Survey crews and long-range hobby pilots need an inexpensive fixed-wing foam airplane, flown through an onboard camera (FPV). It must carry small payloads from fields without a runway: one person launches it by hand and lands it on grass. The pilot needs a clear view ahead, and mapping work needs a view straight down. Payloads are swapped between flights, some of them out in the open at the nose, and the airplane must stay in balance whichever is fitted.

The buyer makes moulded foam goods. It stocks one grade of foam, of 0.15 g/cm³, and will not pay for new tools each time customers change their electronics.

Customers already own the battery packs and autopilots listed below. The motor must stop when the radio link is lost. A blown motor fuse must not take away steering.

| Item | Target or limit |
|---|---|
| Volume | 10,000 a year |
| Span | 1,300 mm |
| Largest piece when packed | 950 x 400 x 350 mm |
| Mass ready to fly, no payload | 1,970 g |
| Payload | 0.5 kg, of which 0.15 kg in the open at the nose |
| Pull-up with full payload | 4 g |
| Static thrust | 14 N |
| Endurance, no payload | 75 min at 60 km/h |
| Battery | 14.8 V, 10 Ah, 165 x 64 x 42 mm, 882 g |
| Autopilot | 40 x 50 mm, M3 holes on a 30.5 mm square |
| Weather | dry, up to 35 °C |
| Airframe cost, without electrics | 45 US dollars, materials and labour |

## Design

**What the loads and the battery ask for**

The pack alone is 882 g of the 1,970 g allowed, so the foam has to be thin. I size the structure for 2.76 kg, which is my estimate with all payload and wiring. At 4 g the wings lift 2.76 x 9.81 x 4 = 108 N, or 54 N each. The wing's plan area is about 27.5 dm², so that is a mean pressure of 394 Pa, which I also use for the tail, the control surfaces and the hatch.

**Keeping the nose free**

A propeller in front would turn in the pilot's view and take the place of the open payload. Two motors on the wings would clear the nose, but need a second motor, controller and set of leads. One pusher motor in the tail cone leaves the nose for an open plywood tray. The flight camera looks out under it, tilted 15° down. The mapping camera looks through a clear pane in the belly.

For the tail I compare a fin with a low tailplane against two panels at 45°. The low tailplane would drag in grass, so the V-tail wins. The packing width allows panels of (200 − 28)/cos 45° = 243 mm; mine are 205 mm.

**Heavy foam, thin walls**

A solid wing panel has a mean section of about 3,600 mm² over 580 mm, or 2.1 litres. At 0.15 g/cm³ that is about 315 g, and the pair would take a third of the mass target. So the wing is a shell with a 3 mm skin, 3.5 mm ribs and walled beds for its tubes, closed from below by a moulded cover. The fuselage is two shells, 4 mm thick at the belly and 3.5 mm elsewhere, with 5 mm frames inside, glued on the centre plane. A 4.1 mm glass fibre rod stiffens each half.

All large foam pieces are steam moulded. Faces along the pull have 1.5° of draft, glue seats mostly 1° or less. Nearly every internal seat in the fuselage opens toward the seam, so the core that forms the bay forms the seats too.

**Wings that come off**

A one-piece wing of 1,300 mm breaks the 950 mm limit. Each wing therefore slides onto two joiners that cross the fuselage: a carbon tube 10 x 8 x 386 mm in front and a 3.9 x 735 mm glass fibre rod behind. With the lift at mid-spar, 294 mm out, the moment at the centre box's side is 54 x (294 − 41) = 13.7 N m. The front tube's section modulus is 58 mm³, which gives 236 MPa if it works alone. The wing's 7.8 x 6.5 mm glass fibre spar runs 120 mm inside it. Where the joiner ends, 193 mm out, the spar carries the lift of the outer 0.091 m²: 394 x 0.091 = 36 N, centred about 204 mm further out. That is 7.3 N m on 24 mm³, or about 300 MPa. Carbon and glass fibre tubes with most of their fibres lengthwise can bear this: handbook strengths in compression are about 800 MPa for carbon and 400 MPa for glass.

A nylon clamp with two screws grips the joiner under each root.

**Mountings that follow the electronics**

The centre box, battery bed, controller platform and tray are laser-cut birch plywood, 2 mm thick. Box and tray are joined by tabs and glue; bed and platform are glued onto foam ledges. Moulded mountings would need new tools with each change of electronics; here only a cutting file changes. A foam seat fitted to the 28 mm satellite receiver would take no larger one, so the receiver hangs from a plywood plate 40 mm wide under the nose's roof. The flight camera's fitted foam seat still misses this aim. Only about 3 mm of foam lies under it, so a larger seat with a plywood adapter needs a deeper chin and a wider bore for the lens, which have still to be worked out. The servos' foam pockets miss it too: they fit a case of 22.8 x 12.2 mm, and other sizes need a larger pocket with an adapter. The motor plate and tail skid are 3 mm. Small pieces with bosses and bores, such as horns, clamps and the latch's spindle, are injection moulded in nylon, which 40,000 horns a year justify.

**A battery that sets the balance**

The balance point is to stay 61 mm behind the leading edge, at station 361 from the nose. A 0.15 kg load on the tray sits 284 mm ahead of that, and sliding the pack 48 mm aft cancels it (0.15 x 284 ≈ 0.882 x 48). The 0.35 kg load in the centre box sits 32 mm behind, and needs nearly 13 mm forward. The bed allows 48 mm aft and 12.5 mm forward, which is close enough. Fixed ballast would cost mass on every flight.

The hatch is 90 mm wide beside the battery, for fingers. Its raked rear end hooks under the fuselage and a quarter-turn latch holds its front, so no tool is needed.

**Thrust, cooling and the ground**

A 2814 outrunner drives a 9 x 6 inch folding propeller directly. At 30 A it gives 0.285 N m at 11,500 rpm, or 343 W. Ideally 14 N from this disc takes 165 W, which leaves a fair margin for losses. Pitch speed is 11,500/60 x 0.152 = 29 m/s, well above cruise.

The motor sits in a 42 mm square duct, 3.5 mm clear of its 35 mm bell. The gap round it, about 650 mm², is the outlet for the air that enters at the tray and passes the speed controller, and for what a ramp inlet on top adds behind it.

On its wheel and skid the aircraft holds the propeller's axis about 40 mm above the ground, against a blade radius of 114.5 mm. Fixed blades would clear only within about 20° of level, and braking does not level them. A taller undercarriage would add mass and drag, so the propeller folds: the controller brakes it for landing, and its blades trail aft from pins 13 mm off the axis. They then clear flat ground by about 13 mm. Without wind the lower one may hang down to the grass, but its hinge gives way. The propeller's thrust and ground clearance need a test.

**Four control surfaces**

At 394 Pa an aileron of 240 x 36 mm needs 394 x 0.00864 x 0.018 = 0.061 N m. Its servo stalls at 0.18 N m; through a 13.5 mm arm and an 18 mm horn that is 0.24 N m at the surface, and a third of it, 0.08 N m, is the lasting rating. A ruddervator needs 0.034 N m against 0.069 N m lasting.

Separate hinges would add pieces and gluing to all four surfaces. The cost aim decides for a 1.2 mm web of the foam itself, with a 28° groove below that clears the largest throw of 25°.

**Wiring**

Battery and speed controller plug into a power board under the autopilot. It is to carry a 40 A motor fuse and two 5 V converters, each fused ahead of the motor's fuse, so that steering outlives it. The autopilot cuts the throttle on link loss. The motor's leads lie in one turn of slack, which lets their plugs come up to the hatch. Wing servo leads part at the roots.

**Building and servicing**

Plywood units, wheel and skid go into one fuselage half, and the other closes it. Then come the tray, the tail panels, and the motor on its cross mount, screwed in from aft so that it can come out again. Most electrics go in through the hatch, the mapping camera through the belly. Joiners and wings follow. The propeller goes on next, and battery and hatch only after it, so that no one fits blades to a live motor. To pack, the owner undoes four clamp screws, unplugs two leads and draws out the joiners.

**Check against the brief**

- Volume: the processes suit 10,000 a year; line time is to be tested.
- Span: met, 1,300 mm.
- Packed size: met; the fuselage is 836 mm long, about 350 wide and 295 high. Blades left trailing make it about 920 long, still within the 950 x 400 x 350 mm.
- Mass: missed. 2.76 kg less 0.5 kg payload is about 2.26 kg, 15% over. The foam grade is the main cause. A lighter one must save 0.29 kg, at some cost in stiffness: will the buyer stock it? I estimate the foam's centre 60 mm behind the balance point, so the pack would start 0.29 x 60 / 0.882 = 20 mm farther aft and lack that much of its 48 mm for the tray's load. The layout must then be balanced again.
- Payload: both places are provided and, with the present foam, the battery balances them. The box's free floor is only 46 mm long, so its 0.35 kg must be compact.
- 4 g: to be tested. The tubes are sound in bending by calculation; foam stubs, clamps and glue are unproven.
- Thrust: 14 N, to be tested.
- Endurance: to be tested. Four fifths of 148 Wh over 75 minutes allows 95 W in all; the draw in cruise is not yet known.
- View: provided, straight down through a 38 mm window, and ahead up to about 20° above level, where the foam round the lens cuts it off.
- Battery and autopilot: met. The 64 mm wide pack passes a hatch of at least 74 mm and has 224 mm of bed for its 165 mm; the autopilot's M3 holes are on the 30.5 mm square.
- No new tools for changed electronics: missed at the flight camera and the servos, which need the larger seats with adapters.
- Motor stop: provided, to be tested.
- Steering after a blown fuse: planned; the board's fuses and converters must be drawn, then tested.
- Cooling at 35 °C: to be tested.
- Cost: not costed; materials and labour must be priced against the 45 dollars before release. Foam hinges, untooled plywood and bought rods serve it.

Hand launch is a weak spot: with full payload, at a lift coefficient of 0.9, it needs 13.4 m/s. I estimate that the ruddervators then use 15 to 19° of their 25°. A throw alone hardly gives 13.4 m/s, and the blades follow the hand, so hand launch with full payload is missed. Without payload it still needs 13.4 x √(2.26/2.76) = 12.1 m/s; whether a throw gives that is to be tested, and if not, the line below must serve here too. A staked rubber line must pull the aircraft away by a belly hook anchored to the plywood. The line's pull and the hook's place have still to be worked out: behind the wheel, a nearly level line would rub on the wheel and lift the nose; ahead of it, fairing and camera leave little room. The brief asks for a launch by hand: will the buyer take the line instead? The autopilot feels the launch and holds the motor still for a set time, until the tail is clear of the hand and the line has dropped off. This launch needs a test at full payload. A blade may strike the ground on landing, and the foam hinges' life needs a test.

The model below does not yet have the larger seats for flight camera and servos, the power board's fuses and converters, the belly hook for the rubber line, or the lighter foam with the balance that follows from it. I hold back its release for these, for the costing and for the buyer's answers on the foam and the line.

design.py (build123d, millimetres) builds the pieces and their assembly, and ends with product, the parts list, where each made piece names the folder of its shop programs. Its other words: bodies: what moves as one, the first standing still; joins: how the copies of a body hold; joints: a tree, each at 0 in the pose drawn; holds_by: the pair that keeps a setting, or hand, or load; loose: taken away before the rest moves; stops: copies that meet at the end of a range; loops: pins that close a linkage; followers: pushed along until they touch; cables: drawn only; order: each copy with the way it comes from, and how far; show: about six seconds of the product at work; in_place: wound, tied or threaded where it sits; limbs: a latch, tab or flap that bends as part of its piece; yearly: how many are made in a year; spec: the ratings, loads, sizes and flows of such a product; drives: what moves each axis; tools: tool points with their payload; balances: it walks, flies, swims or balances. Part 1 of 3:

FILE: design.py
"""V-tail foam pusher of 1300 mm span. x runs to the left wing, y aft from the nose, z up from the wheel."""

import math
from bisect import bisect
from functools import cache
from itertools import accumulate

from build123d import *


DRAFT = 1.5  # on all foam that lies along a pull
SEAT_DRAFT = 1  # on glue seats and nylon
LEAN = math.tan(math.radians(DRAFT))
PLY = 2  # birch plywood
PLAY = 0.2  # of a tab in its slot
ROOT_R = 0.5  # in the inside corners of nylon
BELLY, SHELL, SKIN = 4, 3.5, 3  # under the fuselage, round the rest of it, and on the wing
BOTH = (1, -1)
ON_FLOOR = (Align.CENTER, Align.CENTER, Align.MIN)
HANGING = (Align.CENTER, Align.CENTER, Align.MAX)

# Fuselage frames: station, belly, top, half width, height of the widest line, fullness below and above it.
HULL = [
    (0, 98, 112, 4, 105, 2, 2),
    (2, 89, 120, 10, 105, 2, 2.2),
    (8, 78, 129, 20, 105, 2.1, 2.4),
    (20, 64, 137, 31, 105, 2.3, 2.8),
    (43, 48, 144, 42, 105, 2.6, 3.4),
    (70, 39, 148, 48, 106, 2.9, 4),
    (113, 34, 151, 52, 107, 3.3, 4.3),
    (160, 32, 153, 54, 110, 3.6, 4.4),
    (240, 34, 154.5, 57, 112, 3.7, 4.6),
    (295, 38, 158.5, 58, 116, 3.5, 4.6),
    (370, 45, 168, 58, 120, 3.2, 4.8),
    (460, 56, 165, 56, 126, 3, 5),
    (540, 66, 161, 51, 132, 2.8, 5.5),
    (640, 79, 162, 43, 138, 2.6, 5.5),
    (720, 91, 162, 35, 138, 2.6, 5),
    (780, 101, 159, 29, 133, 3, 3.6),
    (810, 104.5, 153.5, 24, 129, 3.3, 3.3),
]
FAIRING = [  # round the wheel
    (52, 50, 68, 15, 59, 3, 2),
    (56, 32, 68, 20, 56, 4, 2),
    (62, 20, 68, 22, 54, 5, 2),
    (72, 16, 68, 23, 52, 5, 2),
    (105, 16, 68, 24, 52, 5, 2),
    (140, 20, 68, 23, 52, 4.5, 2),
    (175, 29, 68, 19, 52, 3.5, 2),
    (200, 39, 68, 14, 54, 3, 2),
]
FAIRING_BLEND = 8
ROOM = [  # the bay inside the frames
    (30, 72, 122, 22, 100, 2.4, 3),
    (50, 59, 130, 32, 102, 2.6, 3.4),
    (80, 53, 136, 38, 104, 3, 4),
    (120, 51, 139, 42, 107, 3.3, 4.3),
    (170, 44, 140, 44, 110, 3.6, 4.4),
    (240, 45, 140, 45, 112, 3.7, 4.6),
    (300, 49, 140, 45, 114, 3.6, 4.6),
    (365, 55, 140, 41, 116, 3.5, 4.6),
    (490, 70, 140, 41, 118, 3.2, 4.6),
    (550, 78, 141, 37, 121, 2.9, 4),
    (640, 89, 146, 30, 126, 2.6, 3.2),
    (720, 101, 147, 22, 128, 2.3, 2.4),
    (776, 111, 147, 18, 129, 2, 2),
]
PEGS = [(13, 92), (200, 37.5), (500, 65.5), (655, 85.5), (585, 157), (700, 157.5)]  # key the halves together
PEG_D, PEG_LONG, PEG_BOSS = 4, 5, 11
FRAME_Y, FRAME_WIDE, STRINGER, SHOULDER_Z = (250, 368, 484), 5, 9, 139  # ribs inside the shell
ROD_D, ROD_BOW = 4.1, [(42, 90, 90), (49, 336, 99), (39.5, 581.5, 108)]  # the 492 rod, sprung to the wall's curve
INLET_Y, INLET_RAMP, INLET_DEEP, INLET_HALF, INLET_Z = 652, 40, 11, 14, 162  # cooling air for the motor

# Wing. The section is an S3010 of 270 cut off at 240, set at 0.5 degrees: chord station, top, bottom.
WING_LE, CHORD, WING_Z, ROOT_X = 300, 240, 158, 70
AEROFOIL = [
    (0, 0, 0), (1.5, 3.1, -2.2), (7, 7.3, -4.4), (16, 11.6, -5.9), (30, 15.4, -7.3), (54, 18.6, -8.2),
    (81, 19.5, -8.2), (110, 18.4, -7.6), (145, 15.4, -6.6), (180, 10.8, -5.5), (210, 5.8, -4.7), (CHORD, 0, -4),
]
WING = [  # station, leading edge, trailing edge, and how far each is raised
    (ROOT_X, 300, 540, 0, 0),
    (180, 300, 540, 0, 0),
    (260, 305, 540, -1, 0),
    (350, 314, 540, -2, 0),
    (430, 328, 540, -3, 0.5),
    (500, 345, 540, -4, 1),
    (560, 369, 539, -4, 3),
    (603, 394, 536, -3, 7),
    (630, 421, 529, 0, 10),
    (644, 450, 519, 5, 12),
    (650, 478, 506, 10, 13),
]
STUB = [  # the wing's blend into the fuselage: station, nose drawn ahead, nose lowered, skin grown
    (0, 20, 6, 2), (20, 19, 5.5, 1.5), (36, 14, 4, 1), (48, 6, 1.6, 0.6), (58, 1.5, 0.3, 0.3), (ROOT_X, 0, 0, 0),
]
SPAR_Y, SPAR_Z, REAR_Y, REAR_Z = 375, 161, 470, 159.5
JOINER_D, JOINER_BORE, JOINER_LONG = 10, 8, 386
REAR_D, REAR_LONG = 3.9, 735
SPAR_D, SPAR_LONG, SPAR_X = 7.8, 442, 73
TUBE_D, TUBE_BORE, TUBE_LONG = 6, 4, 297  # takes the rear joiner
STUB_HOLLOWS = [(316, 342, 155.5, 166), (342, 358, 153.5, 172), (386, 416, 154, 171.5), (436, 462, 155, 167.5), (478, 500, 156, 162)]
COVER = [  # closes the wing from below, round clamp, lead and servo
    (75, 311), (180, 311), (260, 316), (350, 325), (430, 339), (500, 356), (560, 380), (606, 408), (606, 497), (75, 497),
    (75, 440), (104, 440), (104, 429), (309, 429), (309, 463), (353, 463), (353, 423), (104, 423), (104, 354), (75, 354),
]
COVER_LEDGE, COVER_RIDGE, RIB, RIB_X, BED_WALL = 3, 7, 3.5, (200, 310, 420, 520), 3.2  # the beds of spar and tube have walls
CLAMP_X, CLAMP_LONG, CLAMP_WIDE, CLAMP_HIGH, CLAMP_SCREWS = 90, 22, 37, 8, 23
CLAMP_WALL, CLAMP_FLANGE, CLAMP_GAP = 1.8, 2.4, 0.6
LEAD_Y, LEAD_Z, LEAD_WIDE = 426, 158, 3.5  # the servo lead's groove
AILERON_X, AILERON_Y, AILERON_Z, AILERON_HORN_X = (260, 500), 504, 163.5, 350

# V-tail, in the plane of a panel: station from the root, leading edge, trailing edge, thickness.
TAIL_X, TAIL_Z, TAIL_V, TAIL_SEAT = 28, 144, 45, 14
TAIL_LEDGE = [(630, 5), (700, 4.8), (746, 3.3), (792, 1)]  # station, and depth under the root's middle
TAIL_SET, TAIL_PIVOT = 3, 740  # each panel is set nose down about this station, against the cambered wing's moment
TAIL = [
    (TAIL_SEAT, 640, 782, 12.5), (70, 668, 788, 11.5), (130, 698, 795, 9.5), (170, 719, 799, 8),
    (188, 733, 801, 7), (199, 755, 802, 5), (205, 784, 803, 4),
]
TAILFOIL = [(0, 0), (0.01, 0.26), (0.05, 0.56), (0.14, 0.85), (0.3, 1), (0.5, 0.93), (0.75, 0.66), (1, 0.24)]
TAIL_EDGE = 3.2  # the trailing edge's thickness
RUDDER_SPAN, RUDDER_HORN, RUDDER_Y, RUDDER_Z, RUDDER_SWEEP = (22, 157), 77, 753, 2, 6
TAIL_ROD_D, TAIL_ROD_LONG, TAIL_ROD_AT, TAIL_ROD_TOWARD = 3.9, 205, (2, 654, -3.4), (187, 743, -1.1)

# Control surfaces, measured from the hinge line at the horn.
WEB, GROOVE_ANGLE, END_GAP = 1.2, 14, 2  # the hinge is a web of the foam
AILERON = dict(ends=[x - AILERON_HORN_X for x in AILERON_X], throw=20, reach=65, servo=-6, seats=(-3, -7.5))
RUDDER = dict(ends=[s - RUDDER_HORN for s in RUDDER_SPAN], throw=25, reach=42, servo=-RUDDER_Z, seats=(-0.5, -5))
HORN_Y, HORN_WIDE, HORN_LONG, HORN_BASE, HORN_SCREWS, HORN_SQUEEZE = 12, 16, 12, 1.5, 9.5, 0.4
HORN_BLADE, HORN_EDGE, HORN_HIGH, HORN_TIP, HORN_EYE = 2.6, 1.3, 10.5, 2.6, 1.65  # the eye is drilled
BACK_THICK, BACK_BOSS, BACK_BOSS_D, BACK_PILOT = 2, 4.5, 4.4, 1.6  # its bosses land on the horn
CLEVIS_ARM, CLEVIS_GAP, CLEVIS_HIGH, CLEVIS_THROAT, CLEVIS_LONG, CLEVIS_PIN = 1, 2.2, 4.6, 10, 20, 1.6
WIRE, WIRE_M, WIRE_BEND, WIRE_HOOK, WIRE_THREAD, WIRE_SHORT = 1.8, 2, 2.7, 4, 10, 13  # pushrod; it ends short of the pin

# Metal-geared micro servo, with its spline along z and its long end toward -x.
SERVO_LONG, SERVO_WIDE, SERVO_UP, SERVO_DOWN, SERVO_AXIS = 22.8, 12.2, 6.8, 15.9, 6.1
SERVO_EARS, SERVO_EAR, SERVO_HOLES, SERVO_BOSS, SERVO_TOP, SERVO_SPLINE, SERVO_LEAD = 32.3, 2.5, 27.8, 11.6, 10.8, 4.8, -12
SERVO_MID = SERVO_AXIS - SERVO_LONG / 2
ARM_Z, ARM_THICK, ARM_REACH, ARM_HUB, ARM_EYE, ARM_LAND = 14, 1.6, 13.5, 7.2, 1.85, 1
ROD_SIDE = ARM_LAND / 2 + WIRE_BEND  # from the arm's middle to the pushrod
SERVO_X = -ARM_Z - ROD_SIDE

# Nose tray
DECK_Z, DECK_END, WALL_LEAN = 108, 112, 45
DECK_EDGE = [(0, 0), (19, 7), (31, 20), (42, 43), (48, 70), (50.5, 92), (52, DECK_END)]
WALL_EDGE = [(52, 0), (52.5, 20), (50, 38), (45, 48), (36, 55), (19, 58.5), (0, 59.5)]  # up the slope
WALL_HOLE, WALL_HOLE_AT, WALL_TAB = 38, 34, (18, 32)
SIDE_X, SIDE_PEAK, SIDE_TOP = 32, 56, [(23, 110), (26, 123), (36, 131), (48, 135), (62, 137.5)]
SIDE_TABS, SHELF_TABS, TAB = (48, 92), (56, 77, 98), 11
SHELF_Z, SHELF_END, STRAP_SLOTS, STRAP_SLOT_X, STRAP_SLOT = 121, 121, (50, 109), 24, (2.5, 17)
LIP_Y, LIP_TOP, LIP_TAB = 32, 128, (113, 120)
BULKHEAD, BULKHEAD_HOLE = 5, 35  # the foam behind deck and wall

# Hatch. Its raked rear end hooks under the fuselage; a quarter-turn latch holds its front.
HATCH_Y, HATCH_HALF, HATCH_Z, HATCH_LEDGE, HATCH_GAP, HATCH_RAKE = (190, 542), 37, 144, 4, 0.5, 30
HATCH_WIDE, HATCH_WAIST = 45, (274, 284)  # ahead of the wing it leaves room for fingers beside the battery
OPENING_END, HATCH_HOLLOWS = 530, [(196, 221, HATCH_WIDE - 4), (258, 400, HATCH_HALF), (403, 528, HATCH_HALF)]
LATCH_Y, LATCH_Z, HANDLE = 240, 155.5, (41, 11)
TONGUE, LATCH_POST, LATCH_PLAY, LATCH_TURN = (92, 14), 16.5, 0.3, 90
TONGUE_NOTCH = 18  # in the front ledge: the open tongue passes it as the hatch lifts along its rake
SEAT, SEAT_THICK, BUSH_D, STOP_D = (42, 29), 2.5, 11.2, 3.4  # carries the spindle, the stop post and the detent
FINGER_LONG, FINGER_WIDE, FINGER_SLIT = 16, 5, 1.3  # the detent's spring
DETENT_R, DETENT_D, NOSE_R, NOSE_HIGH = 12, 2.8, 2, 1  # its nose stands 0.13 further than it seats in the tongue's holes
SPINDLE_D, SPINDLE_BORE, SPINDLE_KEY = 8, 3.2, 2.4

# Wheel
WHEEL_Y, WHEEL_D, TYRE_WIDE = 110, 44, 13
HUB_D, HUB_WIDE, HUB_WALL, AXLE_D, AXLE_LONG = 22, 16, 1.6, 3, 21
CHEEK_X, CHEEK = 8.3, [(-30, 1), (-12, -5), (12, -5), (30, 3), (30, 22), (-30, 22)]  # about the axle
SKID, SKID_THICK = [(680, 87), (735, 79), (753, 81), (760, 103.5), (680, 91)], 3  # in the seam; with the wheel it keeps the belly off the ground
SKID_BED = [(675, 70), (764, 70), (764, 107.5), (675, 93.5)]

# Centre box and floors
BOX_X, BOX_Y, BOX_Z, BOX_TOP, FLOOR_Z = 40, (362, 490), 84, (171, 165), 88
FORMER_Y, FORMER_TOP, FORMER_TAB, FORMER_RIM, FLOOR_TABS, FLOOR_TAB = (368, 484), 122, (100, 114), 6, (390, 427, 464), 18
STACK = 30.5  # square of M3 holes under flight electronics
PAYLOAD_Y, PAYLOAD_HALF = 393, 28  # the free front of the box's floor, and its strap
BED_Y, BED_Z, BED_HALF, BED_NOSE = (120, 344), 56, 36, (72, 20)
BATTERY, BATTERY_Y, STRAP_Y, STRAP = (64, 165, 42), 212, (208, 268), (20, 1.2)
BATTERY_STOP = (111, 117, 74, 22)  # a rib on each side: front, rear, top, distance from the seam
PAD, PAD_X = (10, 210, 2), 24  # non-slip strips under the battery
PLATFORM_Y, PLATFORM_Z, PLATFORM_HALF, LEDGE = (514, 582), 92, 29, 5

# Drive
THRUST_Z, FIREWALL_Y, FIREWALL, FIREWALL_THICK, FIREWALL_WINDOW, SPOKE = 129, 777.5, 47, 3, 39, 9  # the motor is sunk in the tail cone
DUCT, DUCT_CORNER, THROAT_CORNER = 42, 13, 10  # round the motor and ahead of its plate: the only outlet of the cooling air
MOUNT_R, MOUNT_ARM, MOUNT_TIP, MOUNT_THICK = 20.5, 8.5, 6, 2.5  # cross mount; a key reaches its screws from aft through the duct's corners
BLIND_NUT = (9, 0.7, 4)  # flange, its thickness, barrel
MOTOR_D, MOTOR_LONG, MOTOR_BASE, STATOR_D, STATOR_LONG, SHAFT_D, STUD = 35, 30, 5, 28, 14, 5, 15  # 2814 outrunner
MOTOR_HOLES = [(9.5, 0), (-9.5, 0), (0, 12.5), (0, -12.5)]  # 19 x 25 cross of M3
MOTOR_BEARINGS, MOTOR_VENTS = (1.5, 21.5), 13.5
PROP_D, PROP_PITCH, PROP_HUB, PROP_POSE = 229, 152, (14, 8), 25
FOLD_X, FOLD_Z, FOLD_R, FOLD_PIN, FOLD_ROOT, FOLD_TURN, YOKE = 13, 4.5, 3.5, 2.5, 6, 90, (34, 10.2)  # the blades' hinges, measured from the hub's foot
BLADE = [(20, 14, 3.6), (32, 19, 2.8), (52, 22, 2.3), (75, 19.5, 1.8), (96, 14, 1.3), (109, 9, 0.9), (PROP_D / 2, 4, 0.6)]

# Electrics
PILOT_Y, PILOT, STANDOFF, UPPER_STANDOFF = 458, (40, 50, 11), 6, 10  # the autopilot is stacked on the power board
POWER_HALF, POWER_ENDS, POWER_CORNER, BOARD_THICK = 30, (-42, 22), 3, 1.6
XT60_X, XT60_Y, XT60_HOLE, POWER_SOCKET, SERVO_SOCKET = 24.5, -33, 4.5, (25.5, -17), (-25.5, 13)  # on the board
RAIL_Y, RAIL_X = 18, [4 * k - 10 for k in range(6)]
PORTS = dict(power=(0, -20), receiver=(11, -9), modem=(-11, -1), camera=(-11, -9), video=(0, -11), mapper=(11, -1), beeper=(11, 7), satellite=(0, -2))
SERVO_PLUG, SIGNAL_PLUG, PLUG_DEEP = (2.5, 7.8, 14), (8, 3.4, 6), 3.5
SOCKET_LONG, SOCKET_DEEP, GRIP = 17, 8, 0.04
POWER_CORE, CORE, SIGNAL_CORE = 3.6, 1.1, 0.9  # over the insulation: 2.5 mm2 in silicone, servo leads, signal leads
XT60, XT60_SHELL, XT60_BODY, XT60_CUP, XT60_PINS, XT60_DEEP = (15.8, 8.2), 14, 8, 4, 7.2, 7.5
ESC, ESC_Y, ESC_LEADS = (25, 68, 10), sum(PLATFORM_Y) / 2, 3.5
BULLET_D, BULLET_DEEP, BULLET_SLEEVE, BULLET_X = 3.5, 8, 10, (7, 0, -7)
SLACK_Y, SLACK_R, SLACK_RISE = 638, 19, 11  # a turn in the motor's leads lets their plugs come up to the hatch
BIGHT_R = 16  # the battery's leads climb in two bends, which straighten as it slides forward
GPS, GPS_Y = (28, 28, 9), 175  # under the nose's roof, far from the motor's current
GPS_PLATE, GPS_WINDOW, GPS_Z = (40, 28), 20, SHOULDER_Z - PLY - GPS[2]  # the plate is cut to suit the receiver
CAMERA, CAMERA_AT, CAMERA_TILT, LENS = (19, 11, 19), (46.5, 61.5), 15, (14, 15)  # looks ahead from under the nose, which leaves the tray free
MAPPER, MAPPER_Y, WINDOW = (23, 25, 10), 430, 38
PANE, PANE_THICK, PANE_Z, PANE_SLOPE = 44, 1, 54.3, 7  # sunk in the belly
VIDEO, VIDEO_Y = (36, 36, 8), 92
RECEIVER, MODEM, RADIO_Y, RADIO_Z = (24, 13, 4), (50, 24, 9), 455, 113
BEEPER, BEEPER_Y = (12, 8), 476


# ---------------------------------------------------------------- outlines and drawn bodies

def outline(points, radius=0):
    with BuildSketch() as sketch:
        Polygon(*points, align=None)
        if radius:
            fillet(sketch.vertices(), radius)
    face = sketch.face()
    return face if face.normal_at().Z > 0 else -face


def slab(u0, u1, v0, v1, radius=0):
    return outline([(u0, v0), (u1, v0), (u1, v1), (u0, v1)], radius)


def disc(u, v, diameter):
    with BuildSketch() as sketch:
        with Locations((u, v)):
            Circle(diameter / 2)
    return sketch.face()


def drawn(face, wide, narrow, plane=Plane.YZ, draft=DRAFT, true=None):
    """A body along the plane's normal that tapers from wide to narrow; it has the face's size at true, or at narrow."""
    grow = abs((narrow if true is None else true) - wide) * math.tan(math.radians(draft))
    mouth = Face(face.outer_wire().offset_2d(grow, Kind.INTERSECTION)) if grow and draft else face
    mouth = mouth if mouth.normal_at().Z > 0 else -mouth
    with BuildPart() as body:
        extrude(mouth, abs(narrow - wide), taper=draft)
        if narrow < wide:
            mirror(about=Plane.XY, mode=Mode.REPLACE)
    return plane.offset(wide).location * body.solid()


def groove(start, end, diameter, deep=25):
    """A round-topped channel about the line from start to end, open downward."""
    way = Vector(end) - Vector(start)
    r, flare = diameter / 2, deep * LEAN
    with BuildPart() as body:
        with BuildSketch(Plane(start, x_dir=Vector(0, 0, 1).cross(way), z_dir=way)):
            with BuildLine():
                ThreePointArc((r, 0), (0, r), (-r, 0))
                Polyline((-r, 0), (-r - flare, -deep), (r + flare, -deep), (r, 0))
            make_face()
        extrude(amount=way.length)
    return body.solid()


def between(rows, count, weight=1.0):
    """Rows at even steps, on curves that pass through the given ones and never overshoot them."""
    steps = [math.hypot(b[0] - a[0], weight * max(abs(v - u) for u, v in zip(a[1:4], b[1:4]))) for a, b in zip(rows, rows[1:])]
    rates = [[(v - u) / h for u, v in zip(a, b)] for a, b, h in zip(rows, rows[1:], steps)]
    inner = [[2 * p * q / (p + q) if p * q > 0 else 0 for p, q in zip(a, b)] for a, b in zip(rates, rates[1:])]
    slopes, out = [rates[0], *inner, rates[-1]], []
    for i in range(count):
        s, k = i * sum(steps) / (count - 1), 0
        while k < len(steps) - 1 and s > steps[k]:
            s, k = s - steps[k], k + 1
        t, h = s / steps[k], steps[k]
        out.append(tuple(
            (1 + 2 * t) * (1 - t) ** 2 * a + t * (1 - t) ** 2 * h * p + t * t * (3 - 2 * t) * b + t * t * (t - 1) * h * q
            for a, b, p, q in zip(rows[k], rows[k + 1], slopes[k], slopes[k + 1])))
    return out


def frame_wire(y, belly, top, half, waist, low, high, centre):
    """Half a fuselage frame, from the belly round to the top; both lean away from the seam by the draft."""
    quarters = []
    for rise, power in ((belly - waist, low), (top - waist, high)):
        fine = []
        for k in range(201):
            out, up = (max(f(k * math.pi / 400), 0) ** (2 / power) for f in (math.sin, math.cos))
            fine.append(Vector(centre + (half - centre) * out, y, waist + (rise - math.copysign(LEAN * half * out, rise)) * up))
        run = [0, *accumulate((b - a).length for a, b in zip(fine, fine[1:]))]
        spots = [(bisect(run, s := run[-1] * k / 8) - 1, s) for k in range(1, 8)]
        quarters.append([fine[0], *(fine[i] + (fine[i + 1] - fine[i]) * ((s - run[i]) / (run[i + 1] - run[i])) for i, s in spots), Vector(half, y, waist)])
    line = quarters[0] + quarters[1][-2::-1]
    ways = [Vector(1, 0, LEAN) * ((line[1] - line[0]).length / 1.4), Vector(-1, 0, LEAN) * (line[-1] - line[-2]).length]
    side = Edge.make_spline(line, ways, parameters=[0, *accumulate([1.4] * 8 + [1] * 8)], scale=False)
    return Wire([side, Edge.make_line(line[-1], line[0])])


def hull(rows, count, centre=0):
    return Solid.make_loft([frame_wire(*row, centre) for row in between(rows, count, 3)])


def foil_wire(upper, lower):
    """One curve from the trailing edge round the nose and back, closed by the blunt edge."""
    line = upper[::-1] + lower[1:]
    return Wire([Edge.make_spline(line, parameters=list(range(len(line)))), Edge.make_line(line[-1], line[0])])


def wing_wire(x, front, rear, front_lift, rear_lift):
    size, edge = (rear - front) / CHORD, AEROFOIL[-1][2] / 2

    def point(y, z, side):
        line = front_lift + (rear_lift + edge - front_lift) * y / CHORD
        blunt = side * 1.5 * (1 - size) * min(y / 16, 1)
        return Vector(x, front + y * size, WING_Z + line + (z - edge * y / CHORD) * size + blunt)

    return foil_wire([point(y, z, 1) for y, z, _ in AEROFOIL], [point(y, z, -1) for y, _, z in AEROFOIL])


def stub_wire(x, ahead, drop, grow):
    def point(y, z, side):
        fade = max(1 - y / 80, 0)
        return Vector(x, WING_LE + y - ahead * fade ** 2 + 2 * grow * y / CHORD, WING_Z + z - drop * fade ** 5 + side * grow * min(y / 16, 1))

    return foil_wire([point(y, z, 1) for y, z, _ in AEROFOIL], [point(y, z, -2) for y, _, z in AEROFOIL])


def tail_wire(x, front, rear, thick):
    return foil_wire(*([Vector(x, front + u * (rear - front), side * max(v * thick, TAIL_EDGE * (u > 0.7)) / 2) for u, v in TAILFOIL] for side in BOTH))


def across(y, z, x=0):
    """z along the span."""
    return Location((x, y, z), (0, 90, 0))


def along(y, z, x=0):
    """z aft."""
    return Location((x, y, z), (-90, 0, 0))


def opposite(place, flip="x"):
    """The same place on the right-hand side, for a piece that is mirrored in, or symmetric about, the named axis."""
    plane = Plane(place)
    origin, x, z = (Vector(-v.X, v.Y, v.Z) for v in (plane.origin, plane.x_dir, plane.z_dir))
    return Plane(origin, x_dir=-x if flip == "x" else x, z_dir=-z if flip == "z" else z).location


def mirrored(part):
    with BuildPart() as other:
        mirror(part, about=Plane.YZ)
    return other.part


OVER = Location((0, 0, 0), (180, 0, 0))
LEVEL_PANEL = Location((TAIL_X, 0, TAIL_Z), (0, -TAIL_V, 0))
PANEL = LEVEL_PANEL * Location((0, TAIL_PIVOT, 0), (TAIL_SET, 0, 0)) * Pos(0, -TAIL_PIVOT, 0)
HINGE_IN_PANEL = Location((RUDDER_HORN, RUDDER_Y, RUDDER_Z), (0, 0, RUDDER_SWEEP))
RUDDER["at"] = PANEL * HINGE_IN_PANEL
AILERON["at"] = Location((AILERON_HORN_X, AILERON_Y, AILERON_Z))
TRAY_WALL = Plane((0, DECK_END, DECK_Z + PLY), x_dir=(1, 0, 0), z_dir=(0, -math.sin(math.radians(WALL_LEAN)), math.cos(math.radians(WALL_LEAN))))
CHIN = Location((0, *CAMERA_AT), (CAMERA_TILT, 0, 0))
BELLY_WINDOW = Location((0, MAPPER_Y, PANE_Z), (PANE_SLOPE, 0, 0))
RAKE = math.tan(math.radians(HATCH_RAKE))
TAIL_LEAD = -RUDDER["reach"] - SERVO_AXIS - 7  # the lead's groove, ahead of the hinge


def leaning(place, front, rear, low, high):
    """A rectangle of station and height, laid out about a place that is tilted fore and aft."""
    return outline([tuple((place * Pos(0, y, z)).position)[1:] for y, z in ((front, low), (rear, low), (rear, high), (front, high))])


def on_wall(up, behind=0):
    """Station and height of a point up the slope of the tray's rear wall."""
    return tuple(TRAY_WALL.from_local_coords((0, up, -behind)))[1:]


# ---------------------------------------------------------------- fuselage

@cache
def fuselage_skin():
    with BuildPart() as skin:
        add(hull(HULL, 48))
        add(hull(FAIRING, 16))
        fillet(skin.edges(Select.NEW).sort_by(Axis.X)[-1], FAIRING_BLEND)
        loft([Face(stub_wire(*row)) for row in between(STUB, 8)])
    return skin.solid()


def nose_cut(behind):
    """All that lies above the tray's deck and ahead of its wall, grown into the foam."""
    corner = (behind + PLY) * math.tan(math.radians(WALL_LEAN / 2))
    y, z = on_wall(-corner, behind + PLY)
    return outline([(-12, z), (y, z), on_wall(85, behind + PLY), (-12, on_wall(85, behind + PLY)[1])])


def hatch_room(gap):
    """What the hatch fills, up through the skin. Its ends are raked, its waist is not."""
    (front, rear), high = HATCH_Y, 40
    with BuildPart() as room:
        for rise in (0, high):
            grow, ahead = gap + rise * LEAN, rise * RAKE
            side = [(HATCH_WIDE + grow, front - gap - ahead), (HATCH_WIDE + grow, HATCH_WAIST[0] + grow / 2),
                    (HATCH_HALF + grow, HATCH_WAIST[1] + grow / 2), (HATCH_HALF + grow, rear + gap - ahead)]
            with BuildSketch(Plane.XY.offset(HATCH_Z + rise)):
                add(outline(side + [(-x, y) for x, y in side[::-1]], 6))
        loft(ruled=True)
    return room.solid()


def rod_plane():
    first, _, last = (Vector(p) for p in ROD_BOW)
    return Plane((0, first.Y, first.Z), x_dir=(1, 0, 0), z_dir=Vector(1, 0, 0).cross(last - first))


def rod_bow():
    return [tuple(rod_plane().to_local_coords(Vector(p)))[:2] for p in ROD_BOW]


def shell_inside():
    """The hull less its wall, which is measured square to the skin."""
    rows, frames = between(HULL, 48, 3), []
    for before, (y, belly, top, half, *rest), after in zip(rows, rows[1:], rows[2:]):
        if PEGS[0][0] + PEG_D < y < FIREWALL_Y - 6:
            low, high, side = (wall * math.hypot(1, (after[k] - before[k]) / (after[0] - before[0])) for k, wall in enumerate((BELLY, SHELL, SHELL), 1))
            frames.append(frame_wire(y, belly + low, top - high, half - side, *rest, -2))
    return Solid.make_loft(frames)


def rib(face, inner=-4):
    """Foam that stands on the shell and reaches in to the given distance from the seam."""
    return drawn(face, 62, inner)


def under_tail(y):
    """The underside of the foam that carries a tail panel's ledge."""
    return (PANEL * Pos(0, y, 0)).position.Z - TAIL_LEDGE[0][1] - SHELL


def fuselage_bay():
    (_, front, low), _, (_, rear, high) = ROD_BOW
    with BuildPart() as cored:
        add(shell_inside())
        add([rib(slab(y - FRAME_WIDE / 2, y + FRAME_WIDE / 2, 20, 180)) for y in FRAME_Y], mode=Mode.SUBTRACT)
        add([
            rib(outline([(front - 6, low - STRINGER / 2), (rear + 6, high - STRINGER / 2), (rear + 6, high + STRINGER / 2), (front - 6, low + STRINGER / 2)])),
            rib(slab(GPS_Y - 6, HATCH_Y[1] + SHELL, SHOULDER_Z, 180)),
            rib(slab(WHEEL_Y + CHEEK[0][0] - SHELL, WHEEL_Y - CHEEK[0][0] + SHELL, 10, WHEEL_D + 5.5, 5)),
        ], mode=Mode.SUBTRACT)
        add(hull(ROOM, 36, -2))
    with BuildPart() as bay:
        add(cored.part)
        add([
            rib(nose_cut(BULKHEAD)),
            rib(leaning(CHIN, -LENS[1] - 2 * SHELL, CAMERA[1] / 2, -CAMERA[2], CAMERA[2] / 2 + SHELL)),
            rib(slab(GPS_Y - 6, HATCH_Y[0] + HATCH_LEDGE + 1, SHOULDER_Z - 1, 180)),
            rib(slab(BED_Y[0] - 5, BED_Y[1] + 3, BED_Z - LEDGE, BED_Z + PLY), BED_HALF - LEDGE - 1),
            rib(slab(*BATTERY_STOP[:2], BED_Z - LEDGE - 4, BATTERY_STOP[2]), BATTERY_STOP[3]),
            rib(leaning(BELLY_WINDOW, -PANE / 2 - SHELL, PANE / 2 + SHELL, -10, PANE_THICK + SHELL)),
            rib(slab(PLATFORM_Y[0] - 3, PLATFORM_Y[1] + 3, PLATFORM_Z - 3, PLATFORM_Z + PLY), PLATFORM_HALF - LEDGE),
            rib(outline(SKID_BED)),
            rib(outline([(y, under_tail(y)) for y in (TAIL[0][1] - 5, FIREWALL_Y - 2)] + [(FIREWALL_Y - 2, 180), (TAIL[0][1] - 5, 180)]), TAIL_X - 7),
            rib(outline([(INLET_Y - INLET_RAMP - 16, INLET_Z), (INLET_Y - 6, INLET_Z - INLET_DEEP - 3), (INLET_Y - 6, INLET_Z)])),
            *(rib(disc(y, z, PEG_BOSS)) for y, z in PEGS[1:]),
        ], mode=Mode.SUBTRACT)
    return bay.part


@cache
def fuselage_core():
    """The bay, and every seat that opens toward the seam: inside."""
    with BuildPart() as rod_seat:
        bow = [(x + ROD_D / 2, y + past) for (x, y), past in zip(rod_bow(), (-2, 0, 2))]
        with BuildSketch(rod_plane()):
            with BuildLine():
                ThreePointArc(*bow)
                Polyline(bow[2], (20, bow[2][1] + 1), (20, bow[0][1] - 1), bow[0])
            make_face()
        extrude(amount=ROD_D / 2, both=True)
    with BuildPart() as round_ways:
        with Locations(TRAY_WALL.location * Pos(0, WALL_HOLE_AT, 2)):
            Cylinder(BULKHEAD_HOLE / 2, BULKHEAD + 8, align=HANGING)
        with Locations(CHIN * along(0, 0)):
            Cylinder(LENS[0] / 2 + 0.3, 2 * LENS[1], align=HANGING)
    with BuildPart() as duct:
        for size, corner, start, long in ((DUCT, THROAT_CORNER, -16, 17), (FIREWALL, DUCT_CORNER, 0, FIREWALL_THICK), (DUCT, DUCT_CORNER, 1, MOTOR_LONG + 10)):
            with BuildSketch(Plane(along(FIREWALL_Y + start, THRUST_Z))):
                RectangleRounded(size, size, corner)
            extrude(amount=long)
    ramp = INLET_DEEP / INLET_RAMP
    inlet = [(INLET_Y - INLET_RAMP - 8, INLET_Z + 8 * ramp), (INLET_Y, INLET_Z - INLET_DEEP), (INLET_Y, INLET_Z + 8 * ramp)]
    tongue_z, swing, opening = LATCH_Z - LATCH_POST, TONGUE[0] / 2 + 2, HATCH_WIDE - HATCH_LEDGE
    catch = slab(LATCH_Y - swing, LATCH_Y + swing, tongue_z - 5, tongue_z)
    _, lead_y, lead_z = (RUDDER["at"] * Pos(-RUDDER_HORN - 8, TAIL_LEAD, -RUDDER_Z)).position
    with BuildPart() as core:
        add(fuselage_bay())
        add([drawn(nose_cut(0), -2, 64, draft=SEAT_DRAFT, true=42), hatch_room(HATCH_GAP), rod_seat.part])
        add([*round_ways.solids(), duct.part])
        add([
            drawn(slab(HATCH_Y[0] + HATCH_LEDGE, BOX_Y[0] + 2, 125, HATCH_Z + 0.5), -2, opening),
            drawn(slab(HATCH_Y[0] - 2 * HATCH_GAP, HATCH_Y[0] + 2 * HATCH_LEDGE, 130, HATCH_Z + 3), -2, TONGUE_NOTCH / 2),
            drawn(slab(BOX_Y[1] - 4, OPENING_END, 130, HATCH_Z + 5), -2, HATCH_HALF - HATCH_LEDGE),
            drawn(slab(BED_Y[0] - PLAY, BED_Y[1] + PLAY, BED_Z, 80), -2, BED_HALF + PLAY, draft=SEAT_DRAFT, true=BED_HALF - 2),
            drawn(slab(PLATFORM_Y[0] - PLAY, PLATFORM_Y[1] + PLAY, PLATFORM_Z, PLATFORM_Z + 2 * PLY), 10, PLATFORM_HALF + PLAY, draft=SEAT_DRAFT, true=PLATFORM_HALF - 2),
            drawn(disc(WHEEL_Y, WHEEL_D / 2, WHEEL_D + 4), -2, CHEEK_X + 1),
            drawn(outline(inlet), -2, INLET_HALF),
            drawn(outline(SKID), -2, SKID_THICK / 2, draft=0),
            drawn(leaning(BELLY_WINDOW, -WINDOW / 2, WINDOW / 2, -8, 12), -2, WINDOW / 2),
            drawn(leaning(CHIN, -CAMERA[1] / 2, CAMERA[1], -CAMERA[2] / 2, CAMERA[2] / 2), -2, CAMERA[0] / 2, draft=0.5),
            drawn(slab(GPS_Y - GPS[1] / 2 - 1, HATCH_Y[0] + 2 * HATCH_LEDGE, 128, SHOULDER_Z), -2, GPS_PLATE[0] / 2 + 2, draft=0.5, true=GPS_PLATE[0] / 2),
        ])
        add([
            drawn(outline(box_outline(PLAY)), -2, BOX_X + PLY),
            drawn(leaning(BELLY_WINDOW, -PANE / 2 - PLAY, PANE / 2 + PLAY, -10, PANE_THICK), -2, PANE / 2 + PLAY, draft=0.5, true=WINDOW / 2),
            drawn(catch, -2, swing, draft=SEAT_DRAFT, true=opening + 4),
            drawn(outline([(WHEEL_Y + y, WHEEL_D / 2 + z) for y, z in CHEEK]), -2, CHEEK_X + PLY),
        ])
        add([
            drawn(catch, opening - 2, opening + 3, draft=20),  # leads the tongue in
            *(drawn(slab(y - STRAP[0] / 2 - 2, y + STRAP[0] / 2 + 2, BED_Z - 2, 75), -2, BATTERY[0] / 2 + 3) for y in STRAP_Y),
            *(drawn(slab(*hollow), 30, ROOT_X - SHELL) for hollow in STUB_HOLLOWS),
            drawn(disc(SPAR_Y, SPAR_Z, JOINER_D + 0.2), 30, ROOT_X + 3, draft=0.5),
            drawn(disc(REAR_Y, REAR_Z, REAR_D + 0.2), 30, ROOT_X + 3, draft=0.5),
            drawn(slab(LEAD_Y - 5, LEAD_Y + 5, LEAD_Z - 2, LEAD_Z + 2), 30, ROOT_X + 3, draft=0.5, true=ROOT_X - 5),
            drawn(slab(lead_y - 3, lead_y + 3, lead_z - 4, lead_z + 7, 2), 10, TAIL_X + 7),
        ])
    return core.part


def tail_foot():
    """What lies under a tail panel's middle plane, down to the ledge that it stands on; its front end leans, for draft."""
    _, front, rear, _ = TAIL[0]
    reach = 2 * TAIL_SEAT
    with BuildPart() as wedge:
        for y, deep in TAIL_LEDGE:
            with BuildSketch(Plane.XZ.offset(-y)):
                Polygon((TAIL_X, TAIL_Z), (TAIL_X + deep, TAIL_Z - deep), (TAIL_X + reach, TAIL_Z - deep - (reach - deep) * LEAN),
                        (TAIL_X + reach, TAIL_Z + reach), align=None)
        loft(ruled=True)
    with BuildPart() as foot:
        add(PANEL * LEVEL_PANEL.inverse() * wedge.solid())
        add(drawn(outline([(front, TAIL_Z - 15), (rear + 1, TAIL_Z - 15), (rear + 1, TAIL_Z + 35), (front - 5, TAIL_Z + 35)]), 0, 70, draft=0), mode=Mode.INTERSECT)
    return foot.solid()


def tail_socket():
    """The seat of a tail panel, open to the side."""
    with BuildPart() as socket:
        extrude(Face(PANEL * tail_wire(0, *TAIL[0][1:])), 2 * TAIL_SEAT, dir=Plane(PANEL).x_dir)
        add(tail_foot())
    return socket.solid()


def pegs(way):
    return [drawn(disc(y, z, PEG_D), -way, way * PEG_LONG, draft=5, true=0) for y, z in PEGS]


@cache
def fuselage_shell():
    with BuildPart() as shell:
        add(fuselage_skin())
        add(fuselage_core(), mode=Mode.SUBTRACT)
        add(tail_socket(), mode=Mode.SUBTRACT)
    return shell.solid()


def make_left_fuselage():
    with BuildPart() as half:
        add(fuselage_shell())
        add(pegs(-1))
    return half.part


def make_right_fuselage():
    with BuildPart() as half:
        add(fuselage_shell())
        add(pegs(1), mode=Mode.SUBTRACT)
    return mirrored(half.part)


def make_fuselage_rod():
    with BuildPart() as rod:
        with BuildLine() as bow:
            ThreePointArc(*rod_bow())
        with BuildSketch(Plane(bow.line @ 0, z_dir=bow.line % 0)):
            Circle(ROD_D / 2)
        sweep()
    return rod.part


def both_halves(half):
    with BuildPart() as whole:
        add(half)
        mirror(about=Plane.YZ)
    return whole.part


@cache
def hatch_pockets():
    """Hollows, raked notches for the joiners and the wings' leads, and the bore for the latch's bush."""
    mouth = HATCH_Z - 5
    with BuildPart() as hollows:
        add([drawn(slab(SHELL - half, half - SHELL, *ends, 4), mouth, 185, Plane.XY, true=HATCH_Z) for *ends, half in HATCH_HOLLOWS])
        add(Pos(0, 0, -SHELL) * fuselage_skin(), mode=Mode.INTERSECT)
    notches = [[(y - r, mouth), (y + r + (z + r - mouth) * RAKE, mouth), (y + r, z + r), (y - r, z + r)]
               for y, z, r in ((SPAR_Y, SPAR_Z, JOINER_D / 2 + 1), (REAR_Y, REAR_Z, REAR_D / 2 + 1), (LEAD_Y, LEAD_Z - 1, 4))]
    return [
        *both_halves(hollows.part).solids(),
        *(drawn(outline(notch, 2), side * (HATCH_HALF - 2 * SHELL), side * (HATCH_HALF + 5), draft=0) for notch in notches for side in BOTH),
        drawn(disc(0, LATCH_Y, BUSH_D), LATCH_Z - LATCH_POST, LATCH_Z + 1, Plane.XY, SEAT_DRAFT, true=LATCH_Z - LATCH_POST + SEAT_THICK),
    ]


def latch_pad():
    """Under the hatch, for the latch's seat; the detent's finger stands clear of it."""
    pad = slab(-SEAT[0] / 2, SEAT[0] / 2, LATCH_Y - SEAT[1] / 2, LATCH_Y + DETENT_R - FINGER_WIDE / 2 - FINGER_SLIT, 3)
    return drawn(pad, HATCH_Z + 2, LATCH_Z - LATCH_POST + LATCH_PLAY + SEAT_THICK, Plane.XY, draft=5)


@cache
def make_hatch():
    with BuildPart() as hatch:
        add(fuselage_skin())
        add(hatch_room(0), mode=Mode.INTERSECT)
        mirror(about=Plane.YZ)
        add(latch_pad())
        add(hatch_pockets(), mode=Mode.SUBTRACT)
    return hatch.part


# ---------------------------------------------------------------- wing and tail

def surface_pockets(link, through):
    """Hinge grooves, end gaps, horn seats and servo pocket of one control surface: those from above, those from below."""
    (inner, outer), (top, bottom), y, z = link["ends"], link["seats"], -link["reach"], link["servo"]
    flare, low, half = 16 * math.tan(math.radians(GROOVE_ANGLE)), -22, WEB / 2
    roof = z + SERVO_WIDE / 2 + 3 * through
    plate_seat, horn_seat = (slab(-HORN_WIDE / 2 - 0.3, HORN_WIDE / 2 + 0.3, start, HORN_Y + HORN_LONG / 2 + 0.3, 2) for start in (HORN_Y - HORN_LONG / 2 - 0.3, -0.5))
    front, rear, ear = y - SERVO_AXIS, y - SERVO_AXIS + SERVO_LONG, (SERVO_EARS - SERVO_LONG) / 2 + 0.3
    case, boss, arm = SERVO_X - SERVO_DOWN, SERVO_X + SERVO_UP, SERVO_X + ARM_Z + 3
    pocket = [
        (case, front), (SERVO_X, front), (SERVO_X, front - ear), (SERVO_X + SERVO_EAR + 0.3, front - ear), (SERVO_X + SERVO_EAR + 0.3, front),
        (arm, front), (arm, y + 7), (boss + 4.5, y + 7), (boss + 4.5, y + 10), (boss, y + 10), (boss, rear),
        (SERVO_X + SERVO_EAR + 0.3, rear), (SERVO_X + SERVO_EAR + 0.3, rear + ear), (SERVO_X, rear + ear), (SERVO_X, rear), (case, rear),
    ]
    above = [
        drawn(outline([(-half, half), (half, half), (half + 2, 4), (-half - 2, 4)]), inner, outer, draft=0),
        drawn(plate_seat, top + 7, top + HORN_SQUEEZE, Plane.XY),
        *(drawn(disc(x * HORN_SCREWS / 2, HORN_Y, BACK_BOSS_D + ROOT_R), top + 2, bottom, Plane.XY, draft=0) for x in BOTH),
    ]
    below = [
        drawn(outline([(-half, -half), (-half - flare, -16), (half + flare, -16), (half, -half)]), inner, outer, draft=0),
        *(drawn(slab(x - END_GAP / 2, x + END_GAP / 2, -2, 46), low, 6, Plane.XY, true=0) for x in (inner, outer)),
        drawn(horn_seat, low, bottom, Plane.XY),
        drawn(outline(pocket), low, roof, Plane.XY, SEAT_DRAFT, true=z),
        drawn(slab(boss + 4, arm + 0.5, y - 9, y + 7), low, z, Plane.XY),  # the arm's swing
        drawn(slab(SERVO_X + SERVO_LEAD - 7, SERVO_X + SERVO_LEAD + 2, front - 8.5, front + 1), low, z + 2, Plane.XY),
    ]
    return above, below


@cache
def wing_skin():
    return Solid.make_loft([wing_wire(*row) for row in between(WING, 30, 1.5)])


def cover_plan(inset):
    plan = outline(COVER)
    return Face(plan.outer_wire().offset_2d(-inset, Kind.INTERSECTION)) if inset else plan


def cover_room(inset):
    """The recess that the cover fills, with its ridge under the spar."""
    with BuildPart() as room:
        add(drawn(cover_plan(inset), 140, SPAR_Z + 2, Plane.XY, SEAT_DRAFT, true=152))
        add(Pos(0, 0, SKIN) * wing_skin(), mode=Mode.SUBTRACT)
        ridge = slab(CLAMP_X + CLAMP_LONG, SPAR_X + SPAR_LONG - 5, SPAR_Y - COVER_RIDGE / 2 + inset, SPAR_Y + COVER_RIDGE / 2 - inset)
        add(drawn(ridge, 145, SPAR_Z - JOINER_D / 2 - 0.1, Plane.XY, SEAT_DRAFT))
    return room.solid()


def wing_hollows():
    """The bays between spar, rear tube and ribs."""
    with BuildSketch() as bays:
        add(cover_plan(COVER_LEDGE))
        beds = ((RIB_X[0], SPAR_Y, JOINER_D + 1), (RIB_X[-1], SPAR_Y, SPAR_D), (REAR_LONG / 2 + RIB, REAR_Y, TUBE_D))
        add([slab(0, end, y - d / 2 - BED_WALL, y + d / 2 + BED_WALL) for end, y, d in beds], mode=Mode.SUBTRACT)
        add([slab(x - RIB / 2, x + RIB / 2, WING_LE, WING_LE + CHORD) for x in RIB_X], mode=Mode.SUBTRACT)
    with BuildPart() as hollows:
        add([drawn(bay, 143, 178, Plane.XY, SEAT_DRAFT, true=158) for bay in bays.faces() if bay.area > 400])
        add(Pos(0, 0, -SKIN) * wing_skin(), mode=Mode.INTERSECT)
    return hollows.solids()


@cache
def wing_pockets():
    """Those from above and those from below: underside."""
    above, below = ([AILERON["at"] * body for body in side] for side in surface_pockets(AILERON, False))
    root, lead = ROOT_X - 3, AILERON_HORN_X + SERVO_X + SERVO_LEAD - 4
    clamp = slab(CLAMP_X - CLAMP_LONG / 2, CLAMP_X + CLAMP_LONG / 2, SPAR_Y - CLAMP_WIDE / 2, SPAR_Y + CLAMP_WIDE / 2, 2)
    return above, below + [
        groove((root, SPAR_Y, SPAR_Z), (JOINER_LONG / 2 + 2, SPAR_Y, SPAR_Z), JOINER_D + 0.2),
        groove((JOINER_LONG / 2, SPAR_Y, SPAR_Z), (SPAR_X + SPAR_LONG + 1, SPAR_Y, SPAR_Z), SPAR_D),
        groove((root, REAR_Y, REAR_Z), (REAR_LONG / 2 + 0.2, REAR_Y, REAR_Z), TUBE_D, 20),
        groove((ROOT_X + 10, LEAD_Y, LEAD_Z - 0.5), (lead, LEAD_Y, LEAD_Z - 0.5), LEAD_WIDE, 20),
        drawn(slab(root, ROOT_X + 30, LEAD_Y - 10, LEAD_Y + 10), 140, LEAD_Z + 8, Plane.XY),  # for fingers on the servo's plug
        drawn(clamp, 140, SPAR_Z + CLAMP_HIGH, Plane.XY, SEAT_DRAFT),
        cover_room(0),
        *wing_hollows(),
    ]


@cache
def make_left_wing():
    above, below = wing_pockets()
    with BuildPart() as wing:
        add(wing_skin())
        add(above + below, mode=Mode.SUBTRACT)
    return wing.part


def make_right_wing():
    return mirrored(make_left_wing())


@cache
def make_left_spar_cover():
    with BuildPart() as cover:
        add(wing_skin())
        add(cover_room(PLAY), mode=Mode.INTERSECT)
    return cover.part


def make_right_spar_cover():
    return mirrored(make_left_spar_cover())


@cache
def tail_skin():
    """The blade, and the tongue and foot that sit in the fuselage, about the hinge line."""
    place = HINGE_IN_PANEL.inverse()
    with BuildPart() as foot:
        add(fuselage_skin())
        add(tail_foot(), mode=Mode.INTERSECT)
    with BuildPart() as skin:
        loft([Face(place * tail_wire(*row)) for row in between(TAIL, 20)])
        extrude(Face(place * tail_wire(*TAIL[0])), TAIL_SEAT, dir=-Plane(place).x_dir)
        add(RUDDER["at"].inverse() * foot.part)
    return skin.solid()


TAIL_ROD_WAY = (Vector(TAIL_ROD_TOWARD) - Vector(TAIL_ROD_AT)).normalized()


@cache
def tail_pockets():
    above, below = surface_pockets(RUDDER, True)
    start = Vector(TAIL_ROD_AT)
    return above, below + [
        HINGE_IN_PANEL.inverse() * groove(start - TAIL_ROD_WAY * 8, start + TAIL_ROD_WAY * (TAIL_ROD_LONG + 0.5), TAIL_ROD_D, 20),
        groove((-RUDDER_HORN - 14, TAIL_LEAD, -RUDDER_Z - 1), (SERVO_X + SERVO_LEAD - 4, TAIL_LEAD, -RUDDER_Z - 1), LEAD_WIDE, 20),
    ]


@cache
def make_left_tail():
    above, below = tail_pockets()
    with BuildPart() as tail:
        add(tail_skin())
        add(above + below, mode=Mode.SUBTRACT)
    return tail.part


def make_right_tail():
    return mirrored(make_left_tail())


def box_outline(grow=0):
    (front, rear), (high, low) = BOX_Y, BOX_TOP
    return [(front - grow, BOX_Z - grow), (rear + grow, BOX_Z - grow), (rear + grow, low + grow), (SPAR_Y + 15, high + grow), (front - grow, high + grow)]


# ---------------------------------------------------------------- plywood, each lying flat on z = 0

def slots(places, long, wide=PLY):
    """Slots for tabs, as a sketch."""
    with BuildSketch() as sketch:
        with Locations(*places):
            Rectangle(long + PLAY, wide + PLAY)
    return sketch.sketch


def arcs(points):
    """A fair edge: an arc through each three points."""
    return [Edge.make_three_point_arc(*points[k:k + 3]) for k in range(0, len(points) - 2, 2)]


def make_tray_deck():
    with BuildPart() as deck:
        with BuildSketch():
            with BuildLine():
                add(arcs(DECK_EDGE) + arcs([(-x, y) for x, y in DECK_EDGE]))
                Line(DECK_EDGE[-1], (-DECK_EDGE[-1][0], DECK_END))
            make_face()
            add(slots([(x * (SIDE_X + PLY / 2), y) for x in BOTH for y in SIDE_TABS], PLY, TAB), mode=Mode.SUBTRACT)
        extrude(amount=PLY)
    return deck.part


def make_tray_wall():
    with BuildPart() as wall:
        with BuildSketch():
            with BuildLine():
                add(arcs(WALL_EDGE) + arcs([(-x, y) for x, y in WALL_EDGE]))
                Line(WALL_EDGE[0], (-WALL_EDGE[0][0], 0))
            make_face()
            with Locations((0, WALL_HOLE_AT)):
                Circle(WALL_HOLE / 2, mode=Mode.SUBTRACT)
            add(slots([(x * (SIDE_X + PLY / 2), sum(WALL_TAB) / 2) for x in BOTH], PLY, WALL_TAB[1] - WALL_TAB[0]), mode=Mode.SUBTRACT)
        extrude(amount=PLY)
    return wall.part


def make_tray_side():
    foot, (low, high) = DECK_Z + PLY, WALL_TAB
    with BuildPart() as side:
        with BuildSketch():
            with BuildLine():
                add(arcs([(SIDE_TOP[0][0], foot), *SIDE_TOP[1:]]))
                Polyline(SIDE_TOP[-1], on_wall(SIDE_PEAK), on_wall(high), on_wall(high, PLY), on_wall(low, PLY), on_wall(low), on_wall(0), (SIDE_TOP[0][0], foot))
            make_face()
            with Locations(*[(y, foot) for y in SIDE_TABS]):
                Rectangle(TAB, PLY, align=(Align.CENTER, Align.MAX))
            add(slots([(y, SHELF_Z + PLY / 2) for y in SHELF_TABS], TAB), mode=Mode.SUBTRACT)
            add(slots([(LIP_Y + PLY / 2, sum(LIP_TAB) / 2)], PLY, LIP_TAB[1] - LIP_TAB[0]), mode=Mode.SUBTRACT)
        extrude(amount=PLY)
    return side.part


def make_tray_floor():
    with BuildPart() as floor:
        with BuildSketch():
            add(slab(-SIDE_X, SIDE_X, LIP_Y + PLY, SHELF_END))
            with Locations(*[(0, y) for y in SHELF_TABS]):
                Rectangle(2 * (SIDE_X + PLY), TAB)
            with Locations((0, LIP_Y + PLY)):
                Rectangle(TAB, 2 * PLY)
            with Locations(*[(x * STRAP_SLOT_X, y) for x in BOTH for y in STRAP_SLOTS]):
                Rectangle(*STRAP_SLOT, mode=Mode.SUBTRACT)  # for a camera's straps
        extrude(amount=PLY)
    return floor.part

def make_tray_lip():
    with BuildPart() as lip:
        with BuildSketch():
            add(slab(-SIDE_X, SIDE_X, DECK_Z + PLY, LIP_TOP))
            add(slab(-SIDE_X - PLY, SIDE_X + PLY, *LIP_TAB))
            add(slots([(0, SHELF_Z + PLY / 2)], TAB), mode=Mode.SUBTRACT)
        extrude(amount=PLY)
    return lip.part


def keyhole():
    """For the latch's screw and the two keys of its spindle."""
    with BuildSketch() as sketch:
        Rectangle(SPINDLE_D + PLAY, SPINDLE_KEY + PLAY)
        Circle(3.2 / 2)
    return sketch.sketch


def make_latch_handle():
    with BuildPart() as handle:
        with BuildSketch():
            RectangleRounded(*HANDLE, 1)
            add(keyhole(), mode=Mode.SUBTRACT)
        extrude(amount=PLY)
    return handle.part


def make_latch_tongue():
    with BuildPart() as tongue:
        with BuildSketch():
            Circle(DETENT_R + FINGER_WIDE)  # the detent's track, on one side of the bar
            add(slab(-FINGER_WIDE, TONGUE[0], -TONGUE[0], 0), mode=Mode.INTERSECT)
            SlotOverall(*TONGUE)
            add(keyhole(), mode=Mode.SUBTRACT)
            with PolarLocations(DETENT_R, 2, -LATCH_TURN, LATCH_TURN, endpoint=True):
                Circle(DETENT_D / 2, mode=Mode.SUBTRACT)  # locked and open
        extrude(amount=PLY)
    return tongue.part


def make_box_side():
    with BuildPart() as side:
        with BuildSketch():
            add(outline(box_outline()))
            add([disc(SPAR_Y, SPAR_Z, JOINER_D + 0.2), disc(REAR_Y, REAR_Z, REAR_D + 0.2)], mode=Mode.SUBTRACT)
            add(slab(SPAR_Y + 13, REAR_Y - 10, FORMER_TOP + 5, LEAD_Z + 3, 8), mode=Mode.SUBTRACT)  # lightens it and passes the wing's lead
            add(slab(FORMER_Y[0] + 9, RADIO_Y - MODEM[0] / 2 - 3, FLOOR_Z + 9, FORMER_TOP - 1, 8), mode=Mode.SUBTRACT)
            add(slots([(y, FLOOR_Z + PLY / 2) for y in FLOOR_TABS], FLOOR_TAB), mode=Mode.SUBTRACT)
            add(slots([(y + PLY / 2, sum(FORMER_TAB) / 2) for y in FORMER_Y], PLY, FORMER_TAB[1] - FORMER_TAB[0]), mode=Mode.SUBTRACT)
        extrude(amount=PLY)
    return side.part


def stack(y):
    return [(i * STACK / 2, y + j * STACK / 2) for i in BOTH for j in BOTH]


def make_box_floor():
    with BuildPart() as floor:
        with BuildSketch():
            add(slab(-BOX_X, BOX_X, FORMER_Y[0], FORMER_Y[1] + PLY))
            with Locations(*[(0, y) for y in FLOOR_TABS]):
                Rectangle(2 * (BOX_X + PLY), FLOOR_TAB)
            with Locations(*stack(PILOT_Y)):
                Circle(3.2 / 2, mode=Mode.SUBTRACT)
            with Locations((0, PAYLOAD_Y), (0, PILOT_Y + 4)):
                RectangleRounded(20, 32, 6, mode=Mode.SUBTRACT)
            with Locations(*[(x * (PAYLOAD_HALF + 1.5), PAYLOAD_Y) for x in BOTH]):
                Rectangle(3, STRAP[0] + 2, mode=Mode.SUBTRACT)  # for the payload's strap
            with Locations(*[(x * (POWER_HALF + 3), MAPPER_Y + 4) for x in BOTH]):
                SlotOverall(22, 8, rotation=90, mode=Mode.SUBTRACT)  # for a lead and its plug
        extrude(amount=PLY)
    return floor.part


def former(top):
    """A frame whose window passes the cooling air, the leads and their plugs."""
    with BuildPart() as plate:
        with BuildSketch():
            add(slab(-BOX_X, BOX_X, FLOOR_Z + PLY, top))
            add(slab(-BOX_X - PLY, BOX_X + PLY, *FORMER_TAB))
            add(slab(FORMER_RIM - BOX_X, BOX_X - FORMER_RIM, FLOOR_Z + PLY + FORMER_RIM, top - FORMER_RIM, 5), mode=Mode.SUBTRACT)
        extrude(amount=PLY)
    return plate.part


def make_front_former():
    return former(FORMER_TOP + FORMER_RIM)


def make_rear_former():  # the speed controller goes in over it
    return former(FORMER_TOP)


def make_battery_bed():
    with BuildPart() as bed:
        with BuildSketch():
            add(slab(-BED_HALF, BED_HALF, *BED_Y, 3))
            add(slab(-BED_NOSE[1], BED_NOSE[1], BED_NOSE[0], BED_Y[0] + 6, 4))  # carries the video transmitter
            with Locations(*[(x * (BATTERY[0] / 2 + 5), y) for x in BOTH for y in STRAP_Y]):
                Rectangle(10, STRAP[0] + 2, mode=Mode.SUBTRACT)
            with Locations((0, sum(BED_Y) / 2)), GridLocations(0, 54, 1, 4):
                RectangleRounded(36, 46, 8, mode=Mode.SUBTRACT)
        extrude(amount=PLY)
    return bed.part


def make_platform():  # carries the speed controller in the stream of air
    with BuildPart() as platform:
        with BuildSketch():
            add(slab(-PLATFORM_HALF, PLATFORM_HALF, *PLATFORM_Y, 2))
            with Locations((0, ESC_Y)):
                SlotOverall(44, 10, rotation=90, mode=Mode.SUBTRACT)
        extrude(amount=PLY)
    return platform.part


def make_satellite_plate():  # its window leaves the aerial free
    with BuildPart() as plate:
        with BuildSketch():
            RectangleRounded(*GPS_PLATE, 2)
            Circle(GPS_WINDOW / 2, mode=Mode.SUBTRACT)
        extrude(amount=PLY)
    return plate.part


def make_motor_plate():  # four windows between the spokes pass the air and the phase leads
    with BuildSketch() as windows:
        Rectangle(FIREWALL_WINDOW, FIREWALL_WINDOW)
        with PolarLocations(0, 2, 45, 180):
            Rectangle(2 * FIREWALL, SPOKE, mode=Mode.SUBTRACT)
        fillet(windows.vertices(), 1.5)
    with BuildPart() as plate:
        with BuildSketch():
            RectangleRounded(FIREWALL, FIREWALL, DUCT_CORNER)
            add(windows.sketch, mode=Mode.SUBTRACT)
            with PolarLocations(MOUNT_R, 4, 45):
                Circle((BLIND_NUT[2] + 0.1) / 2, mode=Mode.SUBTRACT)
        extrude(amount=FIREWALL_THICK)
    return plate.part


def make_tail_skid():
    with BuildPart() as skid:
        with BuildSketch() as side:
            add(outline(SKID))
            fillet(side.vertices().sort_by(Axis.Y)[:2], 8)
        extrude(amount=SKID_THICK)
    return skid.part


def make_camera_pane():
    with BuildPart() as pane:
        with BuildSketch():
            RectangleRounded(PANE, PANE, 2)
        extrude(amount=PANE_THICK)
    return pane.part


def make_wheel_cheek():
    with BuildPart() as cheek:
        with BuildSketch():
            add(outline(CHEEK, 2))
            Circle((AXLE_D + 0.1) / 2, mode=Mode.SUBTRACT)
        extrude(amount=PLY)
    return cheek.part


# ---------------------------------------------------------------- wheel, clamps and linkage

def make_tyre():
    half, rim = TYRE_WIDE / 2, HUB_D / 2
    with BuildPart() as tyre:
        with BuildSketch(Plane.XZ) as section:
            Polygon((rim, 0), (rim + half * LEAN, -half), (WHEEL_D / 2, -half), (WHEEL_D / 2, half), (rim + half * LEAN, half), align=None)
            fillet(section.vertices().group_by(Axis.X)[-1], half - 0.5)
        revolve(axis=Axis.Z)
    return tyre.part


def make_wheel_hub():
    half, rim, bore, web = TYRE_WIDE / 2, HUB_D / 2, (AXLE_D + 0.2) / 2, HUB_WALL / 2
    boss, inside = bore + HUB_WALL, rim - HUB_WALL
    with BuildPart() as hub:
        with BuildSketch(Plane.XZ) as section:
            Polygon((bore, 0), (rim + 0.2, 0), (rim, half), (inside + 0.15, half), (inside, web), (boss + 0.15, web), (boss, HUB_WIDE / 2),
                    (bore + 0.3, HUB_WIDE / 2), (bore, HUB_WIDE / 2 - 0.3), align=None)
            fillet(section.vertices().group_by(Axis.Y)[1], ROOT_R)
            mirror(about=Plane.XZ)
        revolve(axis=Axis.Z)
    return hub.part


def make_axle():
    with BuildPart() as axle:
        Cylinder(AXLE_D / 2, AXLE_LONG)
        chamfer(axle.edges().filter_by(GeomType.CIRCLE), 0.3)
    return axle.part
